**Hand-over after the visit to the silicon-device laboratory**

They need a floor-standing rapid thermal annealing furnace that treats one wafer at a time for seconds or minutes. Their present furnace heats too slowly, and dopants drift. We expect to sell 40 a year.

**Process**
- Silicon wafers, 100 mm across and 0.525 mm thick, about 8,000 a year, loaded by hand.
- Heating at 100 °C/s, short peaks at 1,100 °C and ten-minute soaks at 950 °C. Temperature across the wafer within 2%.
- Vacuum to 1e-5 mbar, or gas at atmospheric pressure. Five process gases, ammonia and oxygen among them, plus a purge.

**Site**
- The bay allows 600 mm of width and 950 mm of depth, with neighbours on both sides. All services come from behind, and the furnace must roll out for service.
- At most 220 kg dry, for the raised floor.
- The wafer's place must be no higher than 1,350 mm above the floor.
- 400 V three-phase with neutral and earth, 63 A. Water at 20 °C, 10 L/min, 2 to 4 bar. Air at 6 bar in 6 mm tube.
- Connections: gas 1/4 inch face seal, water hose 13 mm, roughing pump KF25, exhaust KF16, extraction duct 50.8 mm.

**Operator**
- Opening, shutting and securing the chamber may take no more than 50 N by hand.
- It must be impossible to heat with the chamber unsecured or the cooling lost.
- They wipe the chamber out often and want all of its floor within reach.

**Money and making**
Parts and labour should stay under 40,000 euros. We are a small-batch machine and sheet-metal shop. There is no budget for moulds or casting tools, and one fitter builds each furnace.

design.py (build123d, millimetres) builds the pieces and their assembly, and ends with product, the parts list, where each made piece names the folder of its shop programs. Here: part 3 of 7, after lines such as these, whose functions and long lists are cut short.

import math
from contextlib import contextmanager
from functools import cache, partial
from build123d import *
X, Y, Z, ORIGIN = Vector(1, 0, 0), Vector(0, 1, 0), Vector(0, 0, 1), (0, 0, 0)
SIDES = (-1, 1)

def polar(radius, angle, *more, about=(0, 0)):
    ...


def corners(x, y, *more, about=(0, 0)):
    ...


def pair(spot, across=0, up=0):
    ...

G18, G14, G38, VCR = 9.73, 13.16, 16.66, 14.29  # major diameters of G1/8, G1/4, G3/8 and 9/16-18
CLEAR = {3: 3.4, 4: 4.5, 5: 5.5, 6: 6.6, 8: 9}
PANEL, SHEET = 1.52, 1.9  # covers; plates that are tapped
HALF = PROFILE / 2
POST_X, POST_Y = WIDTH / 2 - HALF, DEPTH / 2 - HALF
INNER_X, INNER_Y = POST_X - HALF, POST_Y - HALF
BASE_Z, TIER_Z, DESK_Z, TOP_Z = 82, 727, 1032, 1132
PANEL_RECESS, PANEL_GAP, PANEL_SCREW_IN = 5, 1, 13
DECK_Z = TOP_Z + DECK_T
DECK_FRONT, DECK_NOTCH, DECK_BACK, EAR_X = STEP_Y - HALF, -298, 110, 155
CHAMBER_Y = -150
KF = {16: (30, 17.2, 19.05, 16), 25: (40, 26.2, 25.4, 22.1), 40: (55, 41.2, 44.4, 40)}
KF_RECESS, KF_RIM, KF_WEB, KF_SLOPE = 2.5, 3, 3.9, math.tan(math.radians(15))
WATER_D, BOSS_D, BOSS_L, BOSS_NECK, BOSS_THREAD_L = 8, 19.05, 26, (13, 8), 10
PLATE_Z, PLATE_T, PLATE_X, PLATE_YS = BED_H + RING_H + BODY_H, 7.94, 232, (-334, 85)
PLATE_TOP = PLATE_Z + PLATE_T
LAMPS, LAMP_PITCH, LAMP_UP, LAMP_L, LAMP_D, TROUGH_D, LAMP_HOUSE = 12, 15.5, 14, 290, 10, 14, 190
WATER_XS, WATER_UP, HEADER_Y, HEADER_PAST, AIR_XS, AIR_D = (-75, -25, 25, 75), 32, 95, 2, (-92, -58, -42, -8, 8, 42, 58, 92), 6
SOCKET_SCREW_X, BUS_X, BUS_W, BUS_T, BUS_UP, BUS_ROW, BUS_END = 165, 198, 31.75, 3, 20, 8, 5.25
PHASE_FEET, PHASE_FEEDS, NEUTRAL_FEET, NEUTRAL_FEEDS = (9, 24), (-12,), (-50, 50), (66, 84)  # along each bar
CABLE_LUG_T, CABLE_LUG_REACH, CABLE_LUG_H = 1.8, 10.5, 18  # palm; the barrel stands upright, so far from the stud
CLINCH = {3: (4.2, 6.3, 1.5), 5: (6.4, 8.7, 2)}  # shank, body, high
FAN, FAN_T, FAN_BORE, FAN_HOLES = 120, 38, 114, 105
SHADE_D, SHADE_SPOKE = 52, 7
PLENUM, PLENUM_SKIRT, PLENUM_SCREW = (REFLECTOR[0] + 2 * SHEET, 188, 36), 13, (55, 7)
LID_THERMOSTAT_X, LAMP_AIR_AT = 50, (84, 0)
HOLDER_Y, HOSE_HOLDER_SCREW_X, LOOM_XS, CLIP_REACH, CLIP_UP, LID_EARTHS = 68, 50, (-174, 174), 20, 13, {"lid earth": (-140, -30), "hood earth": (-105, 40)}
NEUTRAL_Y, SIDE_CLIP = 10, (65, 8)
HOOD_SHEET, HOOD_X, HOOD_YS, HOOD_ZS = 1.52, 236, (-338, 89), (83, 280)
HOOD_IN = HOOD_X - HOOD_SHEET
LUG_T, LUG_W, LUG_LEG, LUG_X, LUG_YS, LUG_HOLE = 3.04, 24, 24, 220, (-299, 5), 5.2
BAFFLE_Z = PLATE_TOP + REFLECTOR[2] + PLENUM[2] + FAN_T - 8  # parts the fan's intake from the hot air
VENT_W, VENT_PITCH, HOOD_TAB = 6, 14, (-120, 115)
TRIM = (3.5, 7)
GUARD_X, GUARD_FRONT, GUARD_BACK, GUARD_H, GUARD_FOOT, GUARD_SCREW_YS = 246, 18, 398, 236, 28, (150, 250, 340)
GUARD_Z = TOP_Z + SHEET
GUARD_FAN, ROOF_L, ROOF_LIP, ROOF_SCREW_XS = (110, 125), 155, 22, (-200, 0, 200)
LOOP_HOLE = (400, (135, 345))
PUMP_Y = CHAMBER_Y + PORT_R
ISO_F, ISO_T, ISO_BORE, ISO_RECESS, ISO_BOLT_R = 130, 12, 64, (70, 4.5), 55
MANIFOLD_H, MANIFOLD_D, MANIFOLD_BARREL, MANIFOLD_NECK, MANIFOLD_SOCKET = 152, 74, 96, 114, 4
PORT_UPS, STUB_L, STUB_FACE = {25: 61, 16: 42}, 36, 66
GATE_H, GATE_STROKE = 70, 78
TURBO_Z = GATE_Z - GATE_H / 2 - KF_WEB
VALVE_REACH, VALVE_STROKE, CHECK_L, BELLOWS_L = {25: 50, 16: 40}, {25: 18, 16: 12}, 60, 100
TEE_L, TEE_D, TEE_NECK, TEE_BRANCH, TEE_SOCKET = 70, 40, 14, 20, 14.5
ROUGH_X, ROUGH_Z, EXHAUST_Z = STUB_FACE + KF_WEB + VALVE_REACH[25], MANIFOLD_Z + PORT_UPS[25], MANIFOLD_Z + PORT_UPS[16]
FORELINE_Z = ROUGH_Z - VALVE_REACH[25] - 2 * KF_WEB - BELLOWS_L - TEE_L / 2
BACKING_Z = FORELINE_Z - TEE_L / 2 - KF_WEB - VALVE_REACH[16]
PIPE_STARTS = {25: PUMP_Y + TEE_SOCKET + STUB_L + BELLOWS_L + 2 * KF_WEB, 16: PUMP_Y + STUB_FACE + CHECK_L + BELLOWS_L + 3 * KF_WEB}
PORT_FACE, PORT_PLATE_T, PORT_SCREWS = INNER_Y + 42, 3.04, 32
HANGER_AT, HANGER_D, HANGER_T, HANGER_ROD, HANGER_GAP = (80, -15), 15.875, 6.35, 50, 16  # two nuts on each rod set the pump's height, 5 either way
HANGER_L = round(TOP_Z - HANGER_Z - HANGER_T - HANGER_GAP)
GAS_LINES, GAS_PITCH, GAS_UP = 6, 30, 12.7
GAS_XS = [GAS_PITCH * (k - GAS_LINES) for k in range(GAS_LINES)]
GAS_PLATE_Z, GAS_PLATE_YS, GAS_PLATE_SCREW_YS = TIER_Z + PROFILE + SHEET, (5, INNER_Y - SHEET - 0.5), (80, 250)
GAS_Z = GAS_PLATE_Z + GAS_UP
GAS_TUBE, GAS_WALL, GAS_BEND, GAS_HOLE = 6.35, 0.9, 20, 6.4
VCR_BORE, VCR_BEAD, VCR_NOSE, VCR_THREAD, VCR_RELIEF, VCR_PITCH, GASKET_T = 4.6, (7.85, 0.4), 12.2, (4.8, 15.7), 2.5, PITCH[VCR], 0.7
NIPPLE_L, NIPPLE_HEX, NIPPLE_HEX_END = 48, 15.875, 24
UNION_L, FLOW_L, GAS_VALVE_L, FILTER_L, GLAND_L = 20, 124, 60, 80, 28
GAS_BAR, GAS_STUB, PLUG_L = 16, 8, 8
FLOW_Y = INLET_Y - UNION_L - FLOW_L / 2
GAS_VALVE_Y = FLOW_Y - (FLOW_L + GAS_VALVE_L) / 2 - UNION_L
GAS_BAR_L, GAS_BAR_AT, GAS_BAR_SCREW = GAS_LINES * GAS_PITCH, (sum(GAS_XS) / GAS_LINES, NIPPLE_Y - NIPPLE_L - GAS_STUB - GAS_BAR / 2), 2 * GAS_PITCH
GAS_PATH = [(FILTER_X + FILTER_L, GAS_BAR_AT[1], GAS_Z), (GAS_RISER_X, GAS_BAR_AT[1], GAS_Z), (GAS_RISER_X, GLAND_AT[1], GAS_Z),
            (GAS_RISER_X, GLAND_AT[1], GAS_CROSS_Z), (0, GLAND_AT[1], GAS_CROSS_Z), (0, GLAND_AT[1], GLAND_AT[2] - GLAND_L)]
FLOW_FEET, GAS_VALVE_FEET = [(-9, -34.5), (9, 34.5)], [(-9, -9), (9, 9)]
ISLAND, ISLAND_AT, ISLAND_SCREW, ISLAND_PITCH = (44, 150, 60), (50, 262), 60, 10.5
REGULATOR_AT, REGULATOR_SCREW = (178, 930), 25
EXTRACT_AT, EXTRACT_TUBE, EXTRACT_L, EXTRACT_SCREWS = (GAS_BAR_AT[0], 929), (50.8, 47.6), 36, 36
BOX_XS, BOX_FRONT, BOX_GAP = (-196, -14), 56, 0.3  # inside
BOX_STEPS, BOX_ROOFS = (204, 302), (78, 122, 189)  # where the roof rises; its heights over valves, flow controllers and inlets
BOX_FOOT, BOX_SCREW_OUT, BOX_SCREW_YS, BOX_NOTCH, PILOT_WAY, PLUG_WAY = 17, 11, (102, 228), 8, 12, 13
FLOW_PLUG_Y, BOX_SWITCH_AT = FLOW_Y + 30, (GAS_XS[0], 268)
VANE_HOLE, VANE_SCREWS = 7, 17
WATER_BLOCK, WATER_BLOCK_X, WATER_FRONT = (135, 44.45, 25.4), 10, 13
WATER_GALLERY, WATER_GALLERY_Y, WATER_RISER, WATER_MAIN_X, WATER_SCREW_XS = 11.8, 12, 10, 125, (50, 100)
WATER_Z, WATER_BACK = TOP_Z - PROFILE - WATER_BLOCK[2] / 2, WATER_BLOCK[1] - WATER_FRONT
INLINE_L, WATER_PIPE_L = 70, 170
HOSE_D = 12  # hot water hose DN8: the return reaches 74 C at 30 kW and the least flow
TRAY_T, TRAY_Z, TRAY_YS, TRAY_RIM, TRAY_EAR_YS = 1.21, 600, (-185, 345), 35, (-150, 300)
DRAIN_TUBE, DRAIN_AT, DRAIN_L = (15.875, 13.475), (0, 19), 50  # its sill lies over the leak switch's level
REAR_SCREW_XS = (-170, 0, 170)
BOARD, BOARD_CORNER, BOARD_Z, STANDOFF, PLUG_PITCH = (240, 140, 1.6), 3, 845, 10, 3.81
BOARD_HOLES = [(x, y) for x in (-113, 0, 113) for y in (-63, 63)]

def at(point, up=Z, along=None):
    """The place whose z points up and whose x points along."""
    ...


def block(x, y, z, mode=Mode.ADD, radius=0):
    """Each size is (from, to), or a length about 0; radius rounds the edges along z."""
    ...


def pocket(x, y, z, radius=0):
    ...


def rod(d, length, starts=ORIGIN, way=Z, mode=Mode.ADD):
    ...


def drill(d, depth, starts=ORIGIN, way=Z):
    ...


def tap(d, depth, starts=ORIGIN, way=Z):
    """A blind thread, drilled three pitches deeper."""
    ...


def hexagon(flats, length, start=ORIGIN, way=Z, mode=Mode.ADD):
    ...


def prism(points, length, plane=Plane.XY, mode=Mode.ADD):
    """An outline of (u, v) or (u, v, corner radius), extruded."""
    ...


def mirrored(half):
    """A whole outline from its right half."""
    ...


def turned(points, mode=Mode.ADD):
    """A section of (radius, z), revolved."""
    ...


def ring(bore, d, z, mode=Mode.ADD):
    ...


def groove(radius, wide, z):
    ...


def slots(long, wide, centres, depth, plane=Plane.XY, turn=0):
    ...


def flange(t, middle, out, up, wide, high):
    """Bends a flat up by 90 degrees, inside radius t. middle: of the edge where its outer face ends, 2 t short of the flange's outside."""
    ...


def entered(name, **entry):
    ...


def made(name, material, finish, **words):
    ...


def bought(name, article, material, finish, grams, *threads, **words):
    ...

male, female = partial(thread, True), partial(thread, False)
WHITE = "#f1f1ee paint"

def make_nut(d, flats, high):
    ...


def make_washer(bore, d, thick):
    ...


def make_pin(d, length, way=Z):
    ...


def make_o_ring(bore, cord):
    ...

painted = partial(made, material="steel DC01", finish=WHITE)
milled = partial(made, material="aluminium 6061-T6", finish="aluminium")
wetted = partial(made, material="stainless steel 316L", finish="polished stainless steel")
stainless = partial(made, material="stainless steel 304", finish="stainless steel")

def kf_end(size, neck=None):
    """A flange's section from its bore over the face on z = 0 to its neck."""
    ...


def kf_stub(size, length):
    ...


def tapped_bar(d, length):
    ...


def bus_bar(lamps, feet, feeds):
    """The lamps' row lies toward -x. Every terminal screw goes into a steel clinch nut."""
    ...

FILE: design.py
@made("Neutral bar", "copper ETP", "nickel")
def make_neutral_bar():
    return bus_bar(LAMPS, NEUTRAL_FEET, NEUTRAL_FEEDS)


def make_clinch_nut(d):
    shank, body, high = CLINCH[d]
    with BuildPart() as nut:
        ring(d, body, (0, high))
        ring(d, shank, (-0.9, 0))
    return nut.part


for size in CLINCH:
    entered(f"Clinch nut M{size}", bought=f"CLINCH M{size}")(partial(make_clinch_nut, size))


@bought("Cable lug", "tubular cable lug 10 mm2 for M5, angled 90 degrees, nickel-plated copper", "copper", "nickel", 5)
def make_cable_lug():
    """The barrel stands toward +y, over the middle of its own bar, and holds the lead high above the other phases."""
    with BuildPart() as lug:
        block(10, (-5, CABLE_LUG_REACH + 4), (0, CABLE_LUG_T), radius=4)
        rod(7, CABLE_LUG_H, (0, CABLE_LUG_REACH, 0))
        drill(5.3, CABLE_LUG_T)
    return lug.part


@bought("Bar insulator", "standoff insulator 20 high, M4 male and female, 600 V", "BMC", "#8a2a1c plastic", 8, male(4, 0, -7), female(4, BUS_UP, BUS_UP - 9))
def make_bar_insulator():
    with BuildPart() as post:
        hexagon(13, BUS_UP)
        rod(4, 7, way=-Z)
        drill(4, 9, (0, 0, BUS_UP), -Z)
    return post.part


@bought("Screw plug", "screw plug G1/8 with seal", "brass, nickel plated", "nickel", 7, male(G18, 0, -6))
def make_screw_plug():
    with BuildPart() as plug:
        rod(G18, 6, way=-Z)
        rod(14, 3)
        hexagon(5, 4, (0, 0, 3), -Z, Mode.SUBTRACT)
    return plug.part


def fan_screws(z):
    return corners(FAN_HOLES / 2, FAN_HOLES / 2, z)


@made("Air plenum", "galvanised steel DX51D", "zinc steel")
def make_air_plenum():
    wide, long, high = PLENUM
    flat_x, flat_y = wide - 4 * SHEET, long - 4 * SHEET
    with BuildPart() as box:
        block(flat_x, flat_y, (high - SHEET, high))
        for side in SIDES:
            flange(SHEET, (side * flat_x / 2, 0, high), X * side, -Z, flat_y - 1, high + PLENUM_SKIRT)
            flange(SHEET, (0, side * flat_y / 2, high), Y * side, -Z, flat_x - 1, high - 0.3)
            drill(5.2, SHEET, [(side * wide / 2, j * PLENUM_SCREW[0], -PLENUM_SCREW[1]) for j in SIDES], X * -side)
        for side in SIDES:
            pocket(wide, (side * (HEADER_Y - 12), side * long), (-PLENUM_SKIRT, 0))  # room for the reflector's plugs
        drill(CLINCH[5][0], SHEET, (wide / 2, *SIDE_CLIP), -X)
        with BuildSketch(Plane.XY.offset(high)) as opening:  # a disc on four spokes shades the fan's motor and struts from the lamps
            Circle(FAN_BORE / 2)
            Circle(SHADE_D / 2, mode=Mode.SUBTRACT)
            for turn in (0, 90):
                Rectangle(FAN, SHADE_SPOKE, rotation=turn, mode=Mode.SUBTRACT)
        extrude(opening.sketch, -SHEET, mode=Mode.SUBTRACT)
        drill(4, SHEET, fan_screws(high), -Z)
        drill(VANE_HOLE, SHEET, (*LAMP_AIR_AT, high), -Z)
        drill(3, SHEET, [(LAMP_AIR_AT[0], LAMP_AIR_AT[1] + j * VANE_SCREWS, high) for j in SIDES], -Z)
    return box.part


AXIAL_FAN = "axial fan 120 x 38 with brushless motor and closed corners, 24 V 6.7 W, 185 m3/h"
# The lamps' air passes 2,700 mm2 of holes in the reflector and 2,800 mm2 round the lamps' seals: 85 m3/h at 180 Pa.
LAMP_FAN = "high-pressure axial fan 120 x 38 with brushless motor and closed corners, 24 V 19.2 W, 310 m3/h, 240 Pa"


@bought("Lamp fan frame", LAMP_FAN, "PBT-GF30 V0", "black plastic", 220)
@bought("Fan frame", AXIAL_FAN, "PBT-GF30 V0", "black plastic", 180)
def make_fan_frame():
    """It blows toward -z."""
    with BuildPart() as frame:
        block(FAN, FAN, (0, FAN_T), radius=6)
        drill(FAN_BORE + 2, FAN_T)
        block(FAN - 2, 5, (0, 3))
        block(5, FAN - 2, (0, 3))
        rod(48, 5)
        rod(30, 26)
        drill(CLEAR[4], FAN_T, fan_screws(0))
    return frame.part


@bought("Lamp fan rotor", LAMP_FAN, "PBT-GF30 V0", "black plastic", 140)
@bought("Fan rotor", AXIAL_FAN, "PBT-GF30 V0", "black plastic", 124)
def make_fan_rotor():
    with BuildPart() as rotor:
        rod(50, 29, (0, 0, 5.2))
        with Locations(*[Rot(0, 0, 72 * k) * Pos(37, 0, 20) * Rot(35, 0, 0) for k in range(5)]):
            Box(34, 36, 1.5)
        drill(30.2, 21, (0, 0, 5.2))
    return rotor.part


@bought("Fan guard", "wire finger guard for a fan of 120", "steel", "chrome", 38)
def make_fan_guard():
    with BuildPart() as guard:
        with BuildSketch():
            for radius in range(58, 5, -8):
                Circle(radius + 0.8)
                Circle(radius - 0.8, mode=Mode.SUBTRACT)
            for angle in (45, -45):
                Rectangle(FAN_HOLES * math.sqrt(2), 2, rotation=angle)
            with Locations(*fan_screws(0)):
                Circle(5)
                Circle(CLEAR[4] / 2, mode=Mode.SUBTRACT)
        extrude(amount=2)
    return guard.part


@bought("Hose holder", f"hose clamp bar, 4 seats of {HOSE_D}", "PA6-GF30", "black plastic", 60)
def make_hose_holder():
    with BuildPart() as holder:
        block(176, 12, (0, WATER_UP + 11))
        drill(HOSE_D, 12, [(x, -6, WATER_UP) for x in WATER_XS], Y)
        drill(CLEAR[5], WATER_UP + 11, [(i * HOSE_HOLDER_SCREW_X, 0, 0) for i in SIDES])
    return holder.part


def make_p_clip(d):
    """The screw stands on the origin, and the bundle runs along y."""
    with BuildPart() as clip:
        block((-CLIP_REACH, 6), 12.7, (0, 2))
        block((-CLIP_REACH - 1, 1 - CLIP_REACH), 12.7, (0, CLIP_UP))
        rod(d + 4, 12.7, (-CLIP_REACH, -6.35, CLIP_UP), Y)
        drill(d, 12.7, (-CLIP_REACH, -6.35, CLIP_UP), Y)
        drill(CLEAR[5], 2)
    return clip.part


for name, size in (("Loom clip", 20), ("Neutral clip", 13), ("Cable clip", 6)):
    bought(name, f"P-clip {size} with rubber lining, 12.7 wide, for M5", "steel with EPDM", "black rubber", 8)(partial(make_p_clip, size))

# ======== Hood and guard

hooded = partial(made, material="aluminium 5052-H32", finish=WHITE)


@hooded("Hood")
def make_hood():
    """Top, front and back. Cool air enters the back above the baffle; hot air leaves under it."""
    (front, back), (low, top), t = HOOD_YS, HOOD_ZS, HOOD_SHEET
    with BuildPart() as hood:
        block(2 * HOOD_IN, (front + 2 * t, back - 2 * t), (top - t, top))
        flange(t, (0, front + 2 * t, top), -Y, -Z, 2 * HOOD_IN, top - low)
        flange(t, (0, back - 2 * t, top), Y, -Z, 2 * HOOD_IN, top - low)
        rows = (BAFFLE_Z + 38, BAFFLE_Z - 32)
        slots(48, VENT_W, [(VENT_PITCH * k, z) for k in range(-14, 15) for z in rows], t, Plane.XZ.offset(-back), 90)
        slots(2 * (PLATE_TOP + WATER_UP + 11 - low), HOSE_D + 6, [(x, low) for x in WATER_XS], t, Plane.XZ.offset(-back), 90)
        slots(2 * (PLATE_TOP + CLIP_UP + 20 - low), 32, [(x, low) for x in LOOM_XS], t, Plane.XZ.offset(-back), 90)
    return hood.part


@hooded("Hood side")
def make_hood_side():
    (front, back), (low, top) = HOOD_YS, HOOD_ZS
    with BuildPart() as side:
        prism([(front, low), (back, low), (back, top, 2 * HOOD_SHEET), (front, top, 2 * HOOD_SHEET)], HOOD_SHEET)
    return side.part


@hooded("Hood baffle")
def make_hood_baffle():
    (front, back), t = HOOD_YS, HOOD_SHEET
    with BuildPart() as baffle:
        block(2 * HOOD_IN, (front + t + 0.5, back - t - 0.5), (0, t))
        pocket(FAN + 4, (CHAMBER_Y - FAN / 2 - 2, CHAMBER_Y + FAN / 2 + 2), (0, t), 6)
    return baffle.part


@hooded("Hood lug")
def make_hood_lug():
    """Its screw stands on the origin, and the hood's side toward +x."""
    wall = HOOD_IN - LUG_X
    with BuildPart() as lug:
        block((wall - LUG_LEG, wall - 2 * LUG_T), LUG_W, (0, LUG_T))
        flange(LUG_T, (wall - 2 * LUG_T, 0, 0), X, Z, LUG_W, LUG_LEG)
        drill(4, LUG_T)
    return lug.part


def make_edge_trim(length):
    """The sheet's edge lies on the y axis."""
    with BuildPart() as trim:
        block(TRIM[0], length, (-1.5, TRIM[1] - 1.5))
        pocket(HOOD_SHEET, length, (0, TRIM[1]))
    return trim.part


for name, length in (("Side edge trim", HOOD_YS[1] - HOOD_YS[0] - 6), ("Front edge trim", 2 * HOOD_X - 4)):
    bought(name, f"rubber edge trim, U 3.5 x 7 for sheet 1.5, cut to {length}", "rubber EPDM", "black rubber", 8)(partial(make_edge_trim, length))


def guard_screws(z):
    return [(i * POST_X, y, z) for i in SIDES for y in GUARD_SCREW_YS]


@painted("Rear cover")
def make_rear_cover():
    with BuildPart() as sheet:
        block(2 * GUARD_X, (DECK_BACK + 1, GUARD_BACK), (0, SHEET), radius=2)
        pocket(*LOOP_HOLE, (0, SHEET), 15)
        drill(6, SHEET, guard_screws(0))
    return sheet.part

@painted("Guard")
def make_guard():
    t, deck = SHEET, DECK_Z - GUARD_Z + 1
    foot, bend = (DECK_BACK + 10, GUARD_BACK - 25), GUARD_BACK - 15
    with BuildPart() as guard:
        block(2 * GUARD_X - 4 * t, (GUARD_BACK - t, GUARD_BACK), (2 * t, GUARD_H))
        for side in SIDES:
            flange(t, (side * (GUARD_X - 2 * t), GUARD_BACK, GUARD_H / 2 + t), X * side, -Y, GUARD_H - 2 * t, GUARD_BACK - bend)
            wing = [(bend, 2 * t), (bend, GUARD_H), (GUARD_FRONT, GUARD_H, 30), (GUARD_FRONT, deck), (DECK_BACK + 1, deck), (DECK_BACK + 1, 2 * t)]
            prism(wing, t, Plane.YZ.offset(side * (GUARD_X - t / 2) - t / 2))
            flange(t, (side * GUARD_X, sum(foot) / 2, 2 * t), -Z, X * -side, foot[1] - foot[0], GUARD_FOOT)
            x, z = side * GUARD_FAN[0], GUARD_FAN[1]
            drill(FAN_BORE, t, (x, GUARD_BACK, z), -Y)
            drill(CLEAR[4], t, [(x + u, GUARD_BACK, z + v) for u, v, _ in fan_screws(0)], -Y)
        drill(6, t, guard_screws(0))
        drill(5, t, [(x, GUARD_BACK, GUARD_H - 14) for x in ROOF_SCREW_XS], -Y)
    return guard.part


@painted("Guard roof")
def make_guard_roof():
    """Its rear top edge lies on the x axis."""
    t, wide = SHEET, 2 * (GUARD_X - 2 * SHEET) - 1
    with BuildPart() as roof:
        block(wide, (2 * t - ROOF_L, -2 * t), (-t, 0))
        flange(t, (0, -2 * t, 0), Y, -Z, wide, ROOF_LIP)
        flange(t, (0, 2 * t - ROOF_L, 0), -Y, -Z, wide, 14)
        drill(4, t, [(x, 0, -14) for x in ROOF_SCREW_XS], -Y)
    return roof.part


# ======== Vacuum


def iso_bolts(z):
    return [polar(ISO_BOLT_R, 45 + 90 * k, z) for k in range(4)]


def flipped(points, length):
    return [(r, length - z) for r, z in points[::-1]]


@wetted("Manifold body")
def make_manifold_body():
    tube, bore = KF[40][2] / 2, KF[40][3] / 2
    with BuildPart() as body:
        turned([(ISO_BORE / 2, 0), (MANIFOLD_D / 2, 0), (MANIFOLD_D / 2, MANIFOLD_BARREL + 4), (tube, MANIFOLD_NECK + 4), *flipped(kf_end(40), MANIFOLD_H),
                (bore, MANIFOLD_NECK), (ISO_BORE / 2, MANIFOLD_BARREL)])
        for size, way in ((25, X), (16, Y)):
            drill(KF[size][2], 2 * MANIFOLD_D, Z * PORT_UPS[size] - way * MANIFOLD_D, way)
    return body.part


@wetted("Manifold flange")
def make_manifold_flange():
    with BuildPart() as rim:
        ring(ISO_BORE, ISO_F, (0, ISO_T))
        drill(*ISO_RECESS)
        drill(MANIFOLD_D + 0.1, MANIFOLD_SOCKET, (0, 0, ISO_T), -Z)
        drill(CLEAR[8], ISO_T, iso_bolts(0))
    return rim.part


@wetted("KF25 stub")
def make_kf25_stub():
    return kf_stub(25, STUB_L)


@wetted("KF16 stub")
def make_kf16_stub():
    return kf_stub(16, STUB_L)


@wetted("Foreline tee")
def make_foreline_tee():
    (small, small_bore), (large, large_bore) = ([d / 2 for d in KF[size][2:]] for size in (16, 25))
    with BuildPart() as tee:
        turned([*kf_end(16), (small, TEE_NECK), (TEE_D / 2, TEE_NECK), (TEE_D / 2, TEE_L - TEE_NECK), (large, TEE_L - TEE_NECK), *flipped(kf_end(25), TEE_L),
                (large_bore, TEE_NECK + 4), (small_bore, TEE_NECK + 4)])
        drill(TEE_BRANCH, TEE_D, (0, 0, TEE_L / 2), Y)
        drill(KF[25][2], TEE_D, (0, TEE_SOCKET, TEE_L / 2), Y)
    return tee.part


def rear_pipe(size):
    return make_washer(KF[size][3], KF[size][2], round(PORT_FACE - PIPE_STARTS[size] - 2 * STUB_L, 1))


@wetted("Foreline pipe")
def make_foreline_pipe():
    return rear_pipe(25)


@wetted("Exhaust pipe")
def make_exhaust_pipe():
    return rear_pipe(16)


def port_plate(hole, screws):
    """Its wide holes let it float on the panel."""
    with BuildPart() as plate:
        block(2 * screws + 18, 2 * screws - 8, (0, PORT_PLATE_T), radius=6)
        drill(hole, PORT_PLATE_T)
        drill(5.2, PORT_PLATE_T, [(i * screws, 0, 0) for i in SIDES])
    return plate.part


@stainless("Foreline plate")
def make_foreline_plate():
    return port_plate(KF[25][2] + 0.2, PORT_SCREWS)


@stainless("Exhaust plate")
def make_exhaust_plate():
    return port_plate(KF[16][2] + 0.2, PORT_SCREWS)


@stainless("Extraction plate")
def make_extraction_plate():
    return port_plate(EXTRACT_TUBE[1], EXTRACT_SCREWS)


@stainless("Extraction spigot")
def make_extraction_spigot():
    return make_washer(*EXTRACT_TUBE[::-1], EXTRACT_L)


@stainless("Hanger plate")
def make_hanger_plate():
    x, y = HANGER_AT[0], HANGER_AT[1] - PUMP_Y
    with BuildPart() as plate:
        prism(mirrored([(54, -54, 10), (x + 14, y - 14, 10), (x + 14, y + 14, 10)]), HANGER_T)
        drill(MANIFOLD_D + 10, HANGER_T)
        drill(CLEAR[8], HANGER_T, iso_bolts(0))
        drill(8, HANGER_T, [(i * x, y, 0) for i in SIDES])
    return plate.part


@milled("Hanger pillar")
def make_hanger_pillar():
    return tapped_bar(HANGER_D, HANGER_L)


entered("Hanger rod", bought=f"ROD M6x{HANGER_ROD}")(partial(make_pin, 6, HANGER_ROD, -Z))
CENTERING = {16: (17, 18, 2.5, 2.7), 25: (26, 28, 7.6, 4.2), 40: (41, 42, 6, 6.7), 63: (69.7, 75.6, 40, 10.5)}  # lips, O-ring's bore, grams of ring and seal
CLAMP_LUG = 10


def make_centering_ring(lips, seal):
    with BuildPart() as carrier:
        ring(lips - 1.6, lips, 8)
        ring(lips - 1.6, seal, KF_WEB)
    return carrier.part


def make_clamp_half(size):
    rim, tube = KF[size][0] / 2, KF[size][2] / 2
    with BuildPart() as half:
        ring(2 * tube + 3, 2 * rim + 11, 17)
        block((0, 10), 2 * (rim + CLAMP_LUG + 5), 10)
        drill(2 * tube + 3, 20, (0, 0, -10))
        flank = [(r, KF_WEB / 2 + KF_RIM + (rim - r) * KF_SLOPE) for r in (tube, rim + 2.2)]
        turned([*flank, *[(r, -z) for r, z in flank[::-1]]], Mode.SUBTRACT)
        pocket((-60, 1), 120, 20)
        drill(5, 10, (0, -rim - CLAMP_LUG, 0), X)
        drill(CLEAR[5], 10, (0, rim + CLAMP_LUG, 0), X)
    return half.part


def make_bellows_hose(size):
    tube, bore = KF[size][2] / 2, KF[size][3] / 2
    with BuildPart() as hose:
        folds = [(tube + 3 * (k % 2), 18 + 2 * k) for k in range(33)]
        turned([*kf_end(size), *folds, *flipped(kf_end(size), BELLOWS_L)])
    return hose.part


for size, (lips, bore, ring_grams, seal_grams) in CENTERING.items():
    cord = 5.3 if size == 63 else 5
    article = f"centering ring {'ISO' if size == 63 else 'KF'}{size} with FFKM O-ring {bore} x {cord}"
    bought(f"Centering ring DN{size}", article, "stainless steel 304", "stainless steel", ring_grams)(partial(make_centering_ring, lips, bore))
    bought(f"Centering seal DN{size}", article, "rubber FFKM", "black rubber", seal_grams)(partial(make_o_ring, bore, cord))


@bought("Centering collar DN63", article, "aluminium", "aluminium", 10)
def make_centering_collar():
    with BuildPart() as collar:
        ring(86.8, 94, KF_WEB)
    return collar.part


for size, grams in ((16, 26), (25, 31), (40, 38)):
    lug = -KF[size][0] / 2 - CLAMP_LUG
    bought(f"Clamp half KF{size}", f"split clamp KF{size} for two screws M5", "aluminium", "aluminium", grams, female(5, (1, lug, 0), (10, lug, 0)))(partial(make_clamp_half, size))
for name, size, grams in (("Bellows hose", 25, 75), ("Exhaust bellows", 16, 50)):
    bought(name, f"corrugated vacuum hose KF{size}, {BELLOWS_L} long", "stainless steel 316", "stainless steel", grams)(partial(make_bellows_hose, size))


def kf_port(size, length, place):
    """A flanged tube of a bought unit, from its face."""
    add(place * kf_stub(size, length))


GATE = "vacuum gate valve ISO-F63, FFKM seals, with air cylinder 40 x 78 and end switches"


@bought("Gate valve body", GATE, "stainless steel 304", "stainless steel", 5880,
        *[female(8, (x, y, side * z), (x, y, side * (z - 15))) for side in SIDES for x, y, z in iso_bolts(GATE_H / 2)])
def make_gate_valve_body():
    with BuildPart() as body:
        rod(ISO_F, GATE_H, (0, 0, -GATE_H / 2))
        block(100, (0, 135), 36)
        drill(ISO_BORE, GATE_H, (0, 0, -GATE_H / 2))
        pocket(80, (-38, 38 + GATE_STROKE), (-5, 5.2))
        drill(10.1, 135, way=Y)
        for side in SIDES:
            drill(*ISO_RECESS, (0, 0, side * GATE_H / 2), Z * -side)
            drill(8, 15, iso_bolts(side * GATE_H / 2), Z * -side)
    return body.part


@bought("Gate valve actuator", GATE, "aluminium", "aluminium", 1512, *[female(5, (28, y, 0), (23, y, 0)) for y in (150, 235)])
def make_gate_valve_actuator():
    with BuildPart() as cylinder:
        block(56, (135, 250), 56)
        drill(10.1, 10, (0, 135, 0), Y)
        drill(40, 10 + GATE_STROKE, (0, 145, 0), Y)
        drill(5, 5, [(28, y, 0) for y in (150, 235)], -X)
    return cylinder.part


@bought("Gate valve gate", GATE, "stainless steel 304", "stainless steel", 605)
def make_gate_valve_gate():
    with BuildPart() as gate:
        rod(76, 10, (0, 0, -5))
        rod(9.9, 120, (0, 30, 0), Y)
        rod(39.9, 10, (0, 145, 0), Y)
    return gate.part


TURBO = "turbomolecular pump ISO-K63 with motor and drive, 70 l/s, 24 V 110 W"


@bought("Turbo pump case", TURBO, "stainless steel 304", "stainless steel", 927)
def make_turbo_pump_case():
    with BuildPart() as case:
        turned([(35, 0), (47.5, 0), (47.5, -12), (45, -12), (45, -10), (40, -10), (40, -12), (38, -12), (38, -85), (35, -85)])
    return case.part


@bought("Turbo pump foot", TURBO, "aluminium with motor and electronics", "dark grey paint", 1320)
def make_turbo_pump_foot():
    port = (ROUGH_X - VALVE_REACH[16] - KF_WEB, 0, BACKING_Z - TURBO_Z)
    with BuildPart() as foot:
        rod(88, 70, (0, 0, -155))
        block((-80, -30), 64, (-155, -90), radius=3)
        kf_port(16, 36, at(port, -X))
        drill(KF[16][3], 50, port, -X)
        groove(28, 12, (-133, -85))
        drill(10.1, 50, (0, 0, -85), -Z)
    return foot.part


@bought("Turbo pump rotor", TURBO, "aluminium", "aluminium", 360)
def make_turbo_pump_rotor():
    with BuildPart() as rotor:
        rod(10, 60, (0, 0, -135))
        rod(34, 70, (0, 0, -84.8))
        rod(67, 2, [(0, 0, -18 - 10 * k) for k in range(6)])
    return rotor.part


@bought("Claw clamp", "ISO-K claw clamp single, 63-100, for M8", "aluminium", "aluminium", 17)
def make_claw_clamp():
    """Its screw's axis is z, the flange's face lies on z = 0 and its middle toward -x."""
    with BuildPart() as claw:
        prism([(9, KF_WEB), (9, -20), (-14, -20), (-14, -10), (-11, -10), (-11, -12.2), (-7, -12.2), (-7, KF_WEB)], 16, Plane.XZ.offset(-8))
        drill(CLEAR[8], 30, (0, 0, -20))
    return claw.part


def angle_valve_body(size):
    """The seat's port looks to -z, the other to +x."""
    reach, half, bore = VALVE_REACH[size], VALVE_REACH[size] / 2 - 3, KF[size][3]
    with BuildPart() as body:
        block(2 * half, 2 * half, 2 * half, radius=4)
        kf_port(size, reach - half, at((0, 0, -reach)))
        kf_port(size, reach - half, at((reach, 0, 0), -X))
        drill(bore, reach, way=-Z)
        drill(bore, reach, way=X)
        drill(bore + 10, 2 * half, (0, 0, 4 - half))
    return body.part


def angle_valve_actuator(size):
    half = VALVE_REACH[size] / 2 - 3
    with BuildPart() as cylinder:
        block(2 * half, 2 * half, (half, half + 45), radius=4)
        drill(6.1, 8, (0, 0, half))
        drill(size + 8, 6 + VALVE_STROKE[size], (0, 0, half + 8))
        drill(5, 5, (0, 0, half + 45), -Z)
    return cylinder.part


def angle_valve_poppet(size):
    half = VALVE_REACH[size] / 2 - 3
    with BuildPart() as poppet:
        rod(KF[size][3] + 6, 4, (0, 0, 4 - half))
        rod(6, 2 * half + 4, (0, 0, 4 - half))
        rod(size + 7.9, 6, (0, 0, half + 8))
    return poppet.part


for name, size, cylinder, grams in (("Roughing", 25, "32 x 18", (143, 135, 44)), ("Backing", 16, "25 x 12", (84, 71, 32))):
    article, top = f"vacuum angle valve KF{size}, bellows sealed, FFKM seals, with air cylinder {cylinder} and spring return", VALVE_REACH[size] / 2 + 42
    bought(f"{name} valve body", article, "aluminium", "aluminium", grams[0])(partial(angle_valve_body, size))
    bought(f"{name} valve actuator", article, "aluminium", "blue anodised", grams[1], female(5, top, top - 5))(partial(angle_valve_actuator, size))
    bought(f"{name} valve poppet", article, "stainless steel 316", "stainless steel", grams[2])(partial(angle_valve_poppet, size))
CHECK_VALVE = "inline check valve KF16, opens at 30 mbar, FFKM seat"


@bought("Check valve body", CHECK_VALVE, "stainless steel 304", "stainless steel", 150)
def make_check_valve_body():
    tube, bore = KF[16][2] / 2, KF[16][3] / 2
    with BuildPart() as body:
        turned([*kf_end(16), (tube, 14), (17, 14), (17, CHECK_L - 14), (tube, CHECK_L - 14), *flipped(kf_end(16), CHECK_L), (bore, 42), (14, 42), (14, 20), (bore, 20)])
        block(30, 7, (28, 34))
        drill(4.1, 8, (0, 0, 27))
    return body.part


@bought("Check valve poppet", CHECK_VALVE, "stainless steel 304", "stainless steel", 8)
def make_check_valve_poppet():
    with BuildPart() as poppet:
        rod(20, 2, (0, 0, 20))
        rod(4, 16, (0, 0, 20))
    return poppet.part


def make_gauge(size, d, length):
    with BuildPart() as gauge:
        kf_port(size, 22, Pos())
        rod(d, length - 22, (0, 0, 22))
    return gauge.part


GAUGE_L = {25: 95, 16: 75}
bought("Wide range gauge", "vacuum gauge KF25, wide range, cold cathode, RS-485, 24 V 3 W", "stainless steel", "grey paint", 604)(partial(make_gauge, 25, 58, GAUGE_L[25]))
bought("Capacitance gauge", "capacitance gauge KF16, 1000 mbar, RS-485, 24 V 1 W", "stainless steel", "grey paint", 337)(partial(make_gauge, 16, 46, GAUGE_L[16]))

# ======== Gas


def bead():
    """From the bore over the sealing bead, whose top lies on z = 0."""
    (d, proud), half = VCR_BEAD, 0.7
    return [(VCR_BORE / 2, proud), (d / 2 - half, proud), (d / 2 - 0.1, 0), (d / 2 + 0.1, 0), (d / 2 + half, proud)]


def male_end():
    (nose, end), r = VCR_THREAD, VCR_NOSE / 2
    return [*bead(), (r, VCR_BEAD[1]), (r, nose), (VCR / 2, nose + 1), (VCR / 2, end - VCR_RELIEF), (r, end - VCR_RELIEF), (r, end)]


def male_ends(length):
    """A bought fitting along z about its middle, with a male face seal at both ends."""
    half = [(r, z - length / 2) for r, z in male_end()]
    turned([*half, *flipped(half, 0)])


def male_threads(length):
    return [male(VCR, side * (length / 2 - VCR_THREAD[1] + VCR_RELIEF), side * (length / 2 - VCR_THREAD[0])) for side in SIDES]


def foot_threads(feet):
    return [female(4, (x, GAS_UP, z), (x, GAS_UP - 7, z)) for x, z in feet]


@wetted("Gas nipple", threads=[male(VCR, VCR_THREAD[1] - VCR_RELIEF, VCR_THREAD[0])])
def make_gas_nipple():
    with BuildPart() as nipple:
        turned([*male_end(), (VCR_BORE / 2, VCR_THREAD[1])])
        hexagon(NIPPLE_HEX, NIPPLE_HEX_END - VCR_THREAD[1], (0, 0, VCR_THREAD[1]))
        rod(GAS_TUBE, NIPPLE_L - NIPPLE_HEX_END, (0, 0, NIPPLE_HEX_END))
        drill(VCR_BORE, NIPPLE_L)
    return nipple.part


@wetted("Gas manifold")
def make_gas_manifold():
    """One straight bore of the tubes' size, open at both ends until it has been electropolished."""
    inlets = [(x - GAS_BAR_AT[0], 0, 0) for x in GAS_XS]
    with BuildPart() as bar:
        block(GAS_BAR_L, GAS_BAR, 2 * GAS_UP)
        for feature, d in ((rod, GAS_TUBE), (drill, VCR_BORE)):
            feature(d, GAS_BAR_L + 2 * GAS_STUB, (-GAS_BAR_L / 2 - GAS_STUB, 0, 0), X)
            feature(d, GAS_BAR / 2 + GAS_STUB, inlets, Y)
        tap(4, 5.5, [(i * GAS_BAR_SCREW, 0, -GAS_UP) for i in SIDES])
    return bar.part


@wetted("Manifold plug")
def make_manifold_plug():
    with BuildPart() as plug:
        rod(GAS_TUBE, PLUG_L)
        drill(VCR_BORE, 2, (0, 0, PLUG_L), -Z)
    return plug.part


@wetted("Gas line")
def make_gas_line():
    with BuildPart() as line:
        with BuildLine():
            FilletPolyline(*[Vector(spot) - GAS_PATH[0] for spot in GAS_PATH], radius=GAS_BEND)
        with BuildSketch(Plane.YZ):
            Circle(GAS_TUBE / 2)
            Circle(GAS_TUBE / 2 - GAS_WALL, mode=Mode.SUBTRACT)
        sweep()
    return line.part


@bought("Gas filter", "all-metal inline gas filter, 3 nm, 30 slm, butt weld ends 1/4", "stainless steel 316L", "polished stainless steel", 70)
def make_gas_filter():
    with BuildPart() as housing:
        ring(VCR_BORE, GAS_TUBE, (0, FILTER_L))
        ring(VCR_BORE, 19, (19, FILTER_L - 19))
    return housing.part


GLAND = "face seal gland and nut 1/4, tube 6.35, 28 long"


@bought("Gas gland", GLAND, "stainless steel 316", "stainless steel", 8)
def make_gas_gland():
    with BuildPart() as gland:
        turned([*bead(), (6.1, VCR_BEAD[1]), (6.1, 5), (4.2, 5), (4.2, 9), (GAS_TUBE / 2, 10), (GAS_TUBE / 2, GLAND_L), (VCR_BORE / 2, GLAND_L)])
    return gland.part


@bought("Gas gland nut", GLAND, "stainless steel 316", "stainless steel", 25, female(VCR, -1, -12.4))
def make_gas_gland_nut():
    with BuildPart() as nut:
        hexagon(19.05, 20.6, (0, 0, -12.4))
        drill(VCR, 20, (0, 0, 5), -Z)
        drill(8.7, 10)
    return nut.part


@bought("Gas union", "face seal swivel union 1/4, female", "stainless steel 316", "stainless steel", 60, *[female(VCR, side * 10, side * 21.7) for side in SIDES])
def make_gas_union():
    with BuildPart() as union:
        rod(12, 8, (0, 0, -4))
        for side in SIDES:
            hexagon(19.05, 20.6, (0, 0, side * 1.1), Z * side)
            drill(VCR, 20, (0, 0, side * (UNION_L / 2 - GASKET_T)), Z * side)
        drill(VCR_BORE, UNION_L, (0, 0, -UNION_L / 2))
    return union.part


@bought("Gas gasket", "metal seal gasket 1/4 face seal, in its retainer clip", "nickel", "nickel", 0.8)
def make_gas_gasket():
    """The clip grips the nose of the male end, whose bead lies on z = 0."""
    with BuildPart() as gasket:
        ring(5.6, VCR_NOSE + 0.4, (0, GASKET_T))
        ring(VCR_NOSE, VCR_NOSE + 0.4, (-3.5, 0))
    return gasket.part


def gas_block(length, body, feet):
    """The gas runs along z, and the foot lies toward +y."""
    male_ends(length)
    block(28, 2 * GAS_UP, body)
    drill(VCR_BORE, length, (0, 0, -length / 2))
    drill(4, 7, [(x, GAS_UP, z) for x, z in feet], -Y)


GAS_VALVE, FLOW_CONTROLLER = "slim gas diaphragm valve 1/4 face seal, 60 long, actuator 27, air to open", "digital mass flow controller 1/4 face seal, FFKM seals, 2 slm, 28.5 wide, RS-485, 24 V 5 W"
GAS_VALVE_H, FLOW_H = 62, 105


@bought("Gas valve body", GAS_VALVE, "stainless steel 316", "stainless steel", 171, *male_threads(GAS_VALVE_L), *foot_threads(GAS_VALVE_FEET))
def make_gas_valve_body():
    with BuildPart() as body:
        gas_block(GAS_VALVE_L, 28, GAS_VALVE_FEET)
    return body.part


@bought("Gas valve actuator", GAS_VALVE, "aluminium", "blue anodised", 60)
def make_gas_valve_actuator():
    with BuildPart() as actuator:
        rod(27, GAS_VALVE_H - GAS_UP - 8, (0, -GAS_UP, 0), -Y)
        rod(10, 8, (0, -GAS_VALVE_H, 0), Y)
    return actuator.part


@bought("Flow controller block", FLOW_CONTROLLER, "stainless steel 316", "stainless steel", 436, *male_threads(FLOW_L), *foot_threads(FLOW_FEET))
def make_flow_controller_block():
    with BuildPart() as body:
        gas_block(FLOW_L, 80, FLOW_FEET)
    return body.part


@bought("Flow controller case", FLOW_CONTROLLER, "aluminium sheet and electronics", "grey paint", 300)
def make_flow_controller_case():
    with BuildPart() as case:
        block(28, (-FLOW_H, -GAS_UP), 78)
    return case.part


@bought("Needle valve", "needle valve 1/4 face seal, 124 long", "stainless steel 316", "stainless steel", 500, *male_threads(FLOW_L), *foot_threads(FLOW_FEET))
def make_needle_valve():
    with BuildPart() as valve:
        gas_block(FLOW_L, 80, FLOW_FEET)
        rod(12, 30, (0, -GAS_UP, 0), -Y)
        rod(22, 16, (0, -GAS_UP - 30, 0), -Y)
    return valve.part


INLET_L = 56


@bought("Gas inlet", "face seal bulkhead union 1/4, male", "stainless steel 316", "stainless steel", 65, male_threads(INLET_L)[0], male(VCR, -5, INLET_L / 2 - VCR_THREAD[0]))
def make_gas_inlet():
    with BuildPart() as union:
        male_ends(INLET_L)
        hexagon(19.05, 6, (0, 0, -12))
        rod(VCR, 22, (0, 0, -6))
        drill(VCR_BORE, INLET_L, (0, 0, -INLET_L / 2))
    return union.part


bought("Gas inlet nut", "bulkhead nut 9/16-18", "stainless steel 316", "stainless steel", 6, female(VCR, 0, 4))(partial(make_nut, VCR, 19.05, 4))


def gas_feet(z):
    """Of the flow controllers, the valves and the valve island; of the manifold."""
    return ([(x + u, y + v, z) for x in GAS_XS for y, feet in ((FLOW_Y, FLOW_FEET), (GAS_VALVE_Y, GAS_VALVE_FEET)) for u, v in feet]
            + [(ISLAND_AT[0], ISLAND_AT[1] + j * ISLAND_SCREW, z) for j in SIDES], [(GAS_BAR_AT[0] + i * GAS_BAR_SCREW, GAS_BAR_AT[1], z) for i in SIDES])


galvanised = partial(made, material="galvanised steel DX51D", finish="zinc steel")


def box_screws(side, z):
    return [(BOX_XS[side > 0] + side * BOX_SCREW_OUT, y, z) for y in BOX_SCREW_YS]


@galvanised("Gas plate")
def make_gas_plate():
    (front, back), t = GAS_PLATE_YS, SHEET
    with BuildPart() as plate:
        block(2 * INNER_X - 10, (front + 2 * t, back - 2 * t), (-t, 0))
        block(2 * POST_X + 18, (GAS_PLATE_SCREW_YS[0] - 20, GAS_PLATE_SCREW_YS[1] + 20), (-t, 0), radius=4)
        flange(t, (0, front + 2 * t, 0), -Y, -Z, 2 * INNER_X - 10, 25)
        flange(t, (0, back - 2 * t, 0), Y, -Z, 2 * INNER_X - 10, 15)
        drill(5.2, t, sum(gas_feet(0), []), -Z)
        drill(6, t, [(i * POST_X, y, 0) for i in SIDES for y in GAS_PLATE_SCREW_YS], -Z)
        drill(4, t, box_screws(-1, 0) + box_screws(1, 0), -Z)
    return plate.part


def box_side(side, front):
    """A side of the gas box with its foot, on the gas plate's top."""
    t, x, back, foot = PANEL, BOX_XS[side > 0], GAS_PLATE_YS[1], (BOX_SCREW_YS[0] - 12, BOX_SCREW_YS[1] + 12)
    edges = (front, *BOX_STEPS, back)
    prism([(front, BOX_GAP), *[(y, z) for k, z in enumerate(BOX_ROOFS) for y in edges[k:k + 2]], (back, BOX_GAP)], t, Plane.YZ.offset(x + (side - 1) * t / 2))
    pocket((x, x + side * t), (foot[0] - 2, foot[1] + 2), (0, 2 * t))
    flange(t, (x, sum(foot) / 2, 2 * t), -Z, X * side, foot[1] - foot[0], BOX_FOOT)
    drill(5.2, t, box_screws(side, 0))


@stainless("Gas box wall")
def make_gas_box_wall():
    """The right side and the front, which stay on the plate. Air enters by the notches round the six tubes, and sweeps along each line."""
    t, (left, right), high = PANEL, BOX_XS, BOX_ROOFS[0]
    with BuildPart() as wall:
        box_side(1, BOX_FRONT + t)
        flange(t, (right + t, BOX_FRONT + t, (BOX_GAP + high - t) / 2), -Y, -X, high - t - BOX_GAP, right + t - left - BOX_GAP)
        slots(2 * GAS_UP + BOX_NOTCH, BOX_NOTCH, [(x, 0) for x in GAS_XS], t, Plane.XZ.offset(-BOX_FRONT), 90)
    return wall.part


@stainless("Gas box side")
def make_gas_box_side():
    """Welded to the roof; both are drawn out to the left for service."""
    with BuildPart() as side:
        box_side(-1, BOX_FRONT - PANEL)
    return side.part


@stainless("Gas box roof")
def make_gas_box_roof():
    """It rises in two steps to the extraction spigot. Pilot hoses and plugs go on from outside, through its holes."""
    t, x, wide = PANEL, (sum(BOX_XS) - BOX_GAP) / 2, BOX_XS[1] - BOX_XS[0] - BOX_GAP
    starts, ends = (BOX_FRONT - t, *[y + 2 * t for y in BOX_STEPS]), (*[y - t for y in BOX_STEPS], GAS_PLATE_YS[1])
    with BuildPart() as roof:
        for start, end, z in zip(starts, ends, BOX_ROOFS):
            block((x - wide / 2, x + wide / 2), (start, end), (z - t, z))
        for y, low, high in zip(BOX_STEPS, BOX_ROOFS, BOX_ROOFS[1:]):
            flange(t, (x, y - t, low - t), Y, Z, wide, high - low - t)
            flange(t, (x, y, high - 2 * t), Z, Y, wide, 3 * t)
        drill(PILOT_WAY, t, [(u, GAS_VALVE_Y, BOX_ROOFS[0]) for u in GAS_XS], -Z)
        drill(PLUG_WAY, t, [(u, FLOW_PLUG_Y, BOX_ROOFS[1]) for u in GAS_XS[1:]], -Z)
        drill(VANE_HOLE, t, (*BOX_SWITCH_AT, BOX_ROOFS[1]), -Z)
        drill(3, t, [(*spot, BOX_ROOFS[1]) for spot in pair(BOX_SWITCH_AT, 0, VANE_SCREWS)], -Z)
    return roof.part


# ======== Air


@bought("Air elbow", "banjo push-in elbow M5, 4 mm tube", "brass, nickel plated", "nickel", 7, male(5, 0, -4))
def make_air_elbow():
    with BuildPart() as elbow:
        rod(5, 4, way=-Z)
        rod(9, 13)
        rod(8.5, 14, (0, 0, 7.5), X)
    return elbow.part


@bought("Valve island", "pneumatic valve island, 11 stations, 24 V 1 W each, RS-485, one enabling input", "aluminium", "grey paint", 1050,
        *[female(4, (0, j * ISLAND_SCREW, 0), (0, j * ISLAND_SCREW, 8)) for j in SIDES])
def make_valve_island():
    with BuildPart() as island:
        block(*ISLAND[:2], (0, ISLAND[2]), radius=3)
        drill(4, 8, [(0, j * ISLAND_SCREW, 0) for j in SIDES])
    return island.part


@bought("Air regulator", "air filter-regulator G1/8 for panel mounting, push-in inlet 6 mm, 6 bar", "aluminium", "grey paint", 280,
        *[female(4, (0, j * REGULATOR_SCREW, 0), (0, j * REGULATOR_SCREW, 8)) for j in SIDES])
def make_air_regulator():
    with BuildPart() as regulator:
        block(40, 64, (0, 42), radius=4)
        rod(32, 150, (0, -85, 22), Y)
        rod(12, 18, way=-Z)
        drill(6, 14, (0, 0, -18))
        drill(4, 8, [(0, j * REGULATOR_SCREW, 0) for j in SIDES])
    return regulator.part


@bought("Air flow switch", "differential air pressure switch, shuts over 20 Pa, 24 V", "PBT-GF30", "black plastic", 14)
def make_air_flow_switch():
    with BuildPart() as switch:
        rod(26, 16)
        block(2 * VANE_SCREWS + 8, 8, (0, 2), radius=3.5)
        rod(VANE_HOLE - 1, 6, way=-Z)
        drill(CLEAR[3], 2, [(i * VANE_SCREWS, 0, 0) for i in SIDES])
    return switch.part


def rear_screws(low, high, y):
    return [(x, y, z) for x in REAR_SCREW_XS for z in (low + HALF, high - HALF)]


def rear_panel(low, high):
    """Screwed to the inside of the rear rails; its outer face lies on y = 0."""
    block(2 * (INNER_X - PANEL_GAP), (-SHEET, 0), (low + 8, high - 8))
    drill(6, SHEET, rear_screws(low, high, 0), -Y)


def pierce(d, spots):
    drill(d, SHEET, [(x, 0, z) for x, z in spots], -Y)


@painted("Service panel")
def make_service_panel():
    with BuildPart() as panel:
        rear_panel(TIER_Z, TOP_Z)
        pierce(15.5, [(x, GAS_Z) for x in GAS_XS])
        pierce(KF[25][0] + 4, [(ROUGH_X, FORELINE_Z)])
        pierce(KF[16][0] + 4, [(0, EXHAUST_Z)])
        pierce(21, pair((0, WATER_Z), WATER_MAIN_X))
        pierce(14, [REGULATOR_AT])
        pierce(CLEAR[4], pair(REGULATOR_AT, 0, REGULATOR_SCREW))
        pierce(EXTRACT_TUBE[1], [EXTRACT_AT])
        pierce(4, pair((ROUGH_X, FORELINE_Z), PORT_SCREWS) + pair((0, EXHAUST_Z), PORT_SCREWS) + pair(EXTRACT_AT, EXTRACT_SCREWS))
    return panel.part


# ======== Water


@made("Water manifold", "aluminium 6061-T6", "blue anodised")
def make_water_manifold():
    """About the cross rail's middle."""
    long, _, high = WATER_BLOCK
    end = WATER_BLOCK_X + long
    with BuildPart() as manifold:
        block((WATER_BLOCK_X, end), (-WATER_FRONT, WATER_BACK), high)
        drill(WATER_GALLERY, long - 10, (end, WATER_GALLERY_Y, 0), -X)
        drill(G14, 9, (end, WATER_GALLERY_Y, 0), -X)
        for d, x, y, way in ((G14, WATER_XS[2], WATER_BACK, -Y), (G14, WATER_XS[3], WATER_BACK, -Y), (G38, WATER_MAIN_X, WATER_BACK, -Y), (G14, WATER_MAIN_X, -WATER_FRONT, Y)):
            drill(WATER_RISER, abs(y - WATER_GALLERY_Y), (x, y, 0), way)
            tap(d, 9, (x, y, 0), way)
        drill(CLEAR[5], high, [(x, 0, -high / 2) for x in WATER_SCREW_XS])
    return manifold.part


@bought("Gallery plug", "screw plug G1/4 with seal", "brass, nickel plated", "nickel", 14, male(G14, 0, -7))
def make_gallery_plug():
    with BuildPart() as plug:
        rod(G14, 7, way=-Z)
        rod(18, 3)
        hexagon(6, 5, (0, 0, 3), -Z, Mode.SUBTRACT)
    return plug.part


FITTING_L, ELBOW_UP = 22, PLATE_T + WATER_UP - BOSS_L


@bought("Water fitting", "hose fitting G1/4 with seal, tail and clamping nut for hose 12 x 8, 16 bar, 120 C", "brass, nickel plated", "nickel", 29, male(G14, 0, -7))
def make_water_fitting():
    with BuildPart() as fitting:
        rod(G14, 7, way=-Z)
        hexagon(17, 8)
        rod(16, FITTING_L)
        drill(WATER_D, FITTING_L + 7, (0, 0, -7))
    return fitting.part


@bought("Water elbow", "swivel hose elbow G1/4 with seal, tail and clamping nut for hose 12 x 8, 16 bar, 120 C", "brass, nickel plated", "nickel", 34, male(G14, 0, -7))
def make_water_elbow():
    with BuildPart() as elbow:
        rod(G14, 7, way=-Z)
        hexagon(17, 5)
        rod(16.5, ELBOW_UP + 9)
        rod(16, FITTING_L, (0, 0, ELBOW_UP), X)
        drill(WATER_D + 0.5, ELBOW_UP + 12, (0, 0, -7))
        drill(WATER_D, FITTING_L, (0, 0, ELBOW_UP), X)
    return elbow.part


def make_inline_unit(head):
    """A water valve or switch: screwed in on z = 0, with its head toward +y."""
    with BuildPart() as unit:
        rod(G38, 8, way=-Z)
        block(30, 24, (0, INLINE_L), radius=4)
        block(30, (12, head), (18, 54))
        drill(10, INLINE_L + 8, (0, 0, -8))
        drill(G38, 11, (0, 0, INLINE_L), -Z)
    return unit.part


for name, article, head, grams in (("Water valve", "water solenoid valve 2/2, shut without current, G3/8, 24 V 8 W", 62, 480),
                                   ("Flow switch", "water flow switch G3/8 with check valve, opens under 8 L/min, 24 V", 42, 420)):
    bought(name, article, "brass", "brass", grams, male(G38, 0, -8), female(G38, INLINE_L, INLINE_L - 11))(partial(make_inline_unit, head))

@bought("Water pipe", f"pipe nipple G3/8 x {WATER_PIPE_L + 20}", "stainless steel 316", "stainless steel", 130, male(G38, 0, -10), male(G38, WATER_PIPE_L, WATER_PIPE_L + 10))
def make_water_pipe():
    with BuildPart() as pipe:
        ring(12, G38, (-10, WATER_PIPE_L + 10))
    return pipe.part


@bought("Hose barb", "hose barb fitting G3/8 female, hose 13 mm, straight, brass", "brass", "brass", 36.5, female(G38, 0, 11))
def make_hose_barb():
    with BuildPart() as barb:
        hexagon(21, 14)
        turned([(0, 14), (6.5, 14), *[spot for z in (20, 25, 30) for spot in ((6.5, z), (7.2, z))], (6.3, 35), (0, 35)])
        drill(10, 35)
        drill(G38, 11)
    return barb.part


@stainless("Drip tray")
def make_drip_tray():
    """A channel under all the water joints; it hangs on four ears, and its ends are welded shut."""
    t, high, (front, back) = TRAY_T, TIER_Z - HALF + 10 - TRAY_Z, TRAY_YS
    with BuildPart() as tray:
        block(2 * INNER_X - 4 * t, TRAY_YS, (0, t))
        for side in SIDES:
            flange(t, (side * (INNER_X - 2 * t), (front + back) / 2, 0), X * side, Z, back - front, high)
        edges = [front, *[y + side * 20 for y in TRAY_EAR_YS for side in SIDES], back]
        for gap in zip(edges[::2], edges[1::2]):
            pocket(2 * INNER_X, gap, (TRAY_RIM, high))
        drill(6, 2 * INNER_X, [(-INNER_X, y, high - 10) for y in TRAY_EAR_YS], X)
    return tray.part


def tray_end(drained):
    with BuildPart() as end:
        prism(mirrored([(INNER_X, 0, 2 * TRAY_T), (INNER_X, TRAY_RIM)]), TRAY_T)
        if drained:
            drill(DRAIN_TUBE[1], TRAY_T, (*DRAIN_AT, 0))
    return end.part


@stainless("Tray front")
def make_tray_front():
    return tray_end(False)


@stainless("Tray back")
def make_tray_back():
    return tray_end(True)


@stainless("Drain pipe")
def make_drain_pipe():
    return make_washer(*DRAIN_TUBE[::-1], DRAIN_L)


@bought("Leak switch", "float switch for drip trays, opens at 4 mm of water, 24 V 1 A", "PVC", "white plastic", 25)
def make_leak_switch():
    with BuildPart() as switch:
        rod(36, 26)
        pocket(40, 8, (0, 5))
    return switch.part


# ======== Electrics


def board_plugs():
    """Name: reference, place, the nets from pin 1 on. LOOP0 to LOOP4 is the cooling relay's pulsed loop; the contactor's coil isn't on the board.
    SCREEN takes a cable's drain wire to the earthed plate, through the board's six stand-offs."""
    def bus(rail, more=""):
        return f"{rail} GND BUS_A BUS_B {more} SCREEN"
    rows = {
        63: [("Left hook", -97, "+24V_SW GND HOOK_L"), ("Right hook", 80, "+24V_SW GND HOOK_R")],
        50: [("Supply", -105, "+24V GND"), ("Wide range gauge", -75, bus("+24V_VAC")), ("Left lock", -50, "+24V_SW GND LOCK_L"), ("Capacitance gauge", 0, bus("+24V_VAC")),
             ("Right lock", 20, "+24V_SW GND LOCK_R"), ("Buttons", 55, "S11 STOP1 S21 STOP2 +24V_SW RESET RESET_LAMP GND +24V_SW START +24V_SW HALT"),
             ("Lid switch", 96, "STOP1 SHUT1 STOP2 SHUT2 +24V_SW LID_SHUT")],
        27: [("Thermocouple", 9, "TC_PLUS TC_MINUS SCREEN"), ("Pyrometer", 26, "+24V_VAC GND PYRO_MA SCREEN"), ("Bed thermostat", 42, "LOOP1 LOOP2"), ("Water valve", 62, "VALVE GND"),
             ("Guard fans", 81, "+24V_GUARD GND +24V_GUARD GND"), ("Lid", 103, "+24V_LID GND LOOP0 LOOP1")],
        4: [("Flow switch", -108, "LOOP3 LOOP4"), ("Extraction", -95, "+24V_SW EXTRACTED"), *[(f"Gas {k}", 23 * k - 101, bus("+24V_GAS")) for k in range(1, GAS_LINES)],
            ("Gate", 76, "+24V_SW GATE_SHUT GND GATE_OPEN"), ("Island", 100, bus("+24V_CTL", "+24V_SAFE"))],
        -25: [("Leak switch", -108, "WATER VALVE"), ("Turbo", -92, bus("")), ("Filter fan", 106, "+24V_BAY GND")],
        -37: [("Mirror contact", 106, "RESET S34")],
        -50: [("Inputs", -80, "+24V_CTL GND START HALT LID_SHUT LOCK_L LOCK_R GATE_OPEN GATE_SHUT VALVE EXTRACTED +24V_GUARD HOOK_L HOOK_R +24V_SAFE COOLING_OK"),
              ("Outputs", -40, "WATER RESET_LAMP"), ("Stop relay", 8, "+24V_CTL GND S11 S21 S12 S22 +24V_CTL +24V_SAFE S34"),
              ("Cooling relay", 46, "+24V_CTL GND LOOP0 GND LOOP4 S34 +24V_SW COOLING_OK"), ("Relays", 82, "FIRE1 GND FIRE2 GND FIRE3 GND SCREEN"), ("Sink thermostat", 106, "LOOP2 LOOP3")],
        -63: [("Bus", 14, bus("")), ("Heat control", 50, bus("+24V_CTL", "PYRO TC POWER GND"))],
    }
    plugs = [(name, x, y, nets) for y, row in rows.items() for name, x, nets in row]
    return {name: (f"J{k}", (x, y), nets.split()) for k, (name, x, y, nets) in enumerate(plugs, 1)}


@made("Interface board", "FR4", "green plastic")
def make_interface_board():
    with BuildPart() as board:
        block(*BOARD[:2], (0, BOARD[2]), radius=BOARD_CORNER)
        drill(3.2, BOARD[2], [(*hole, 0) for hole in BOARD_HOLES])
    return board.part
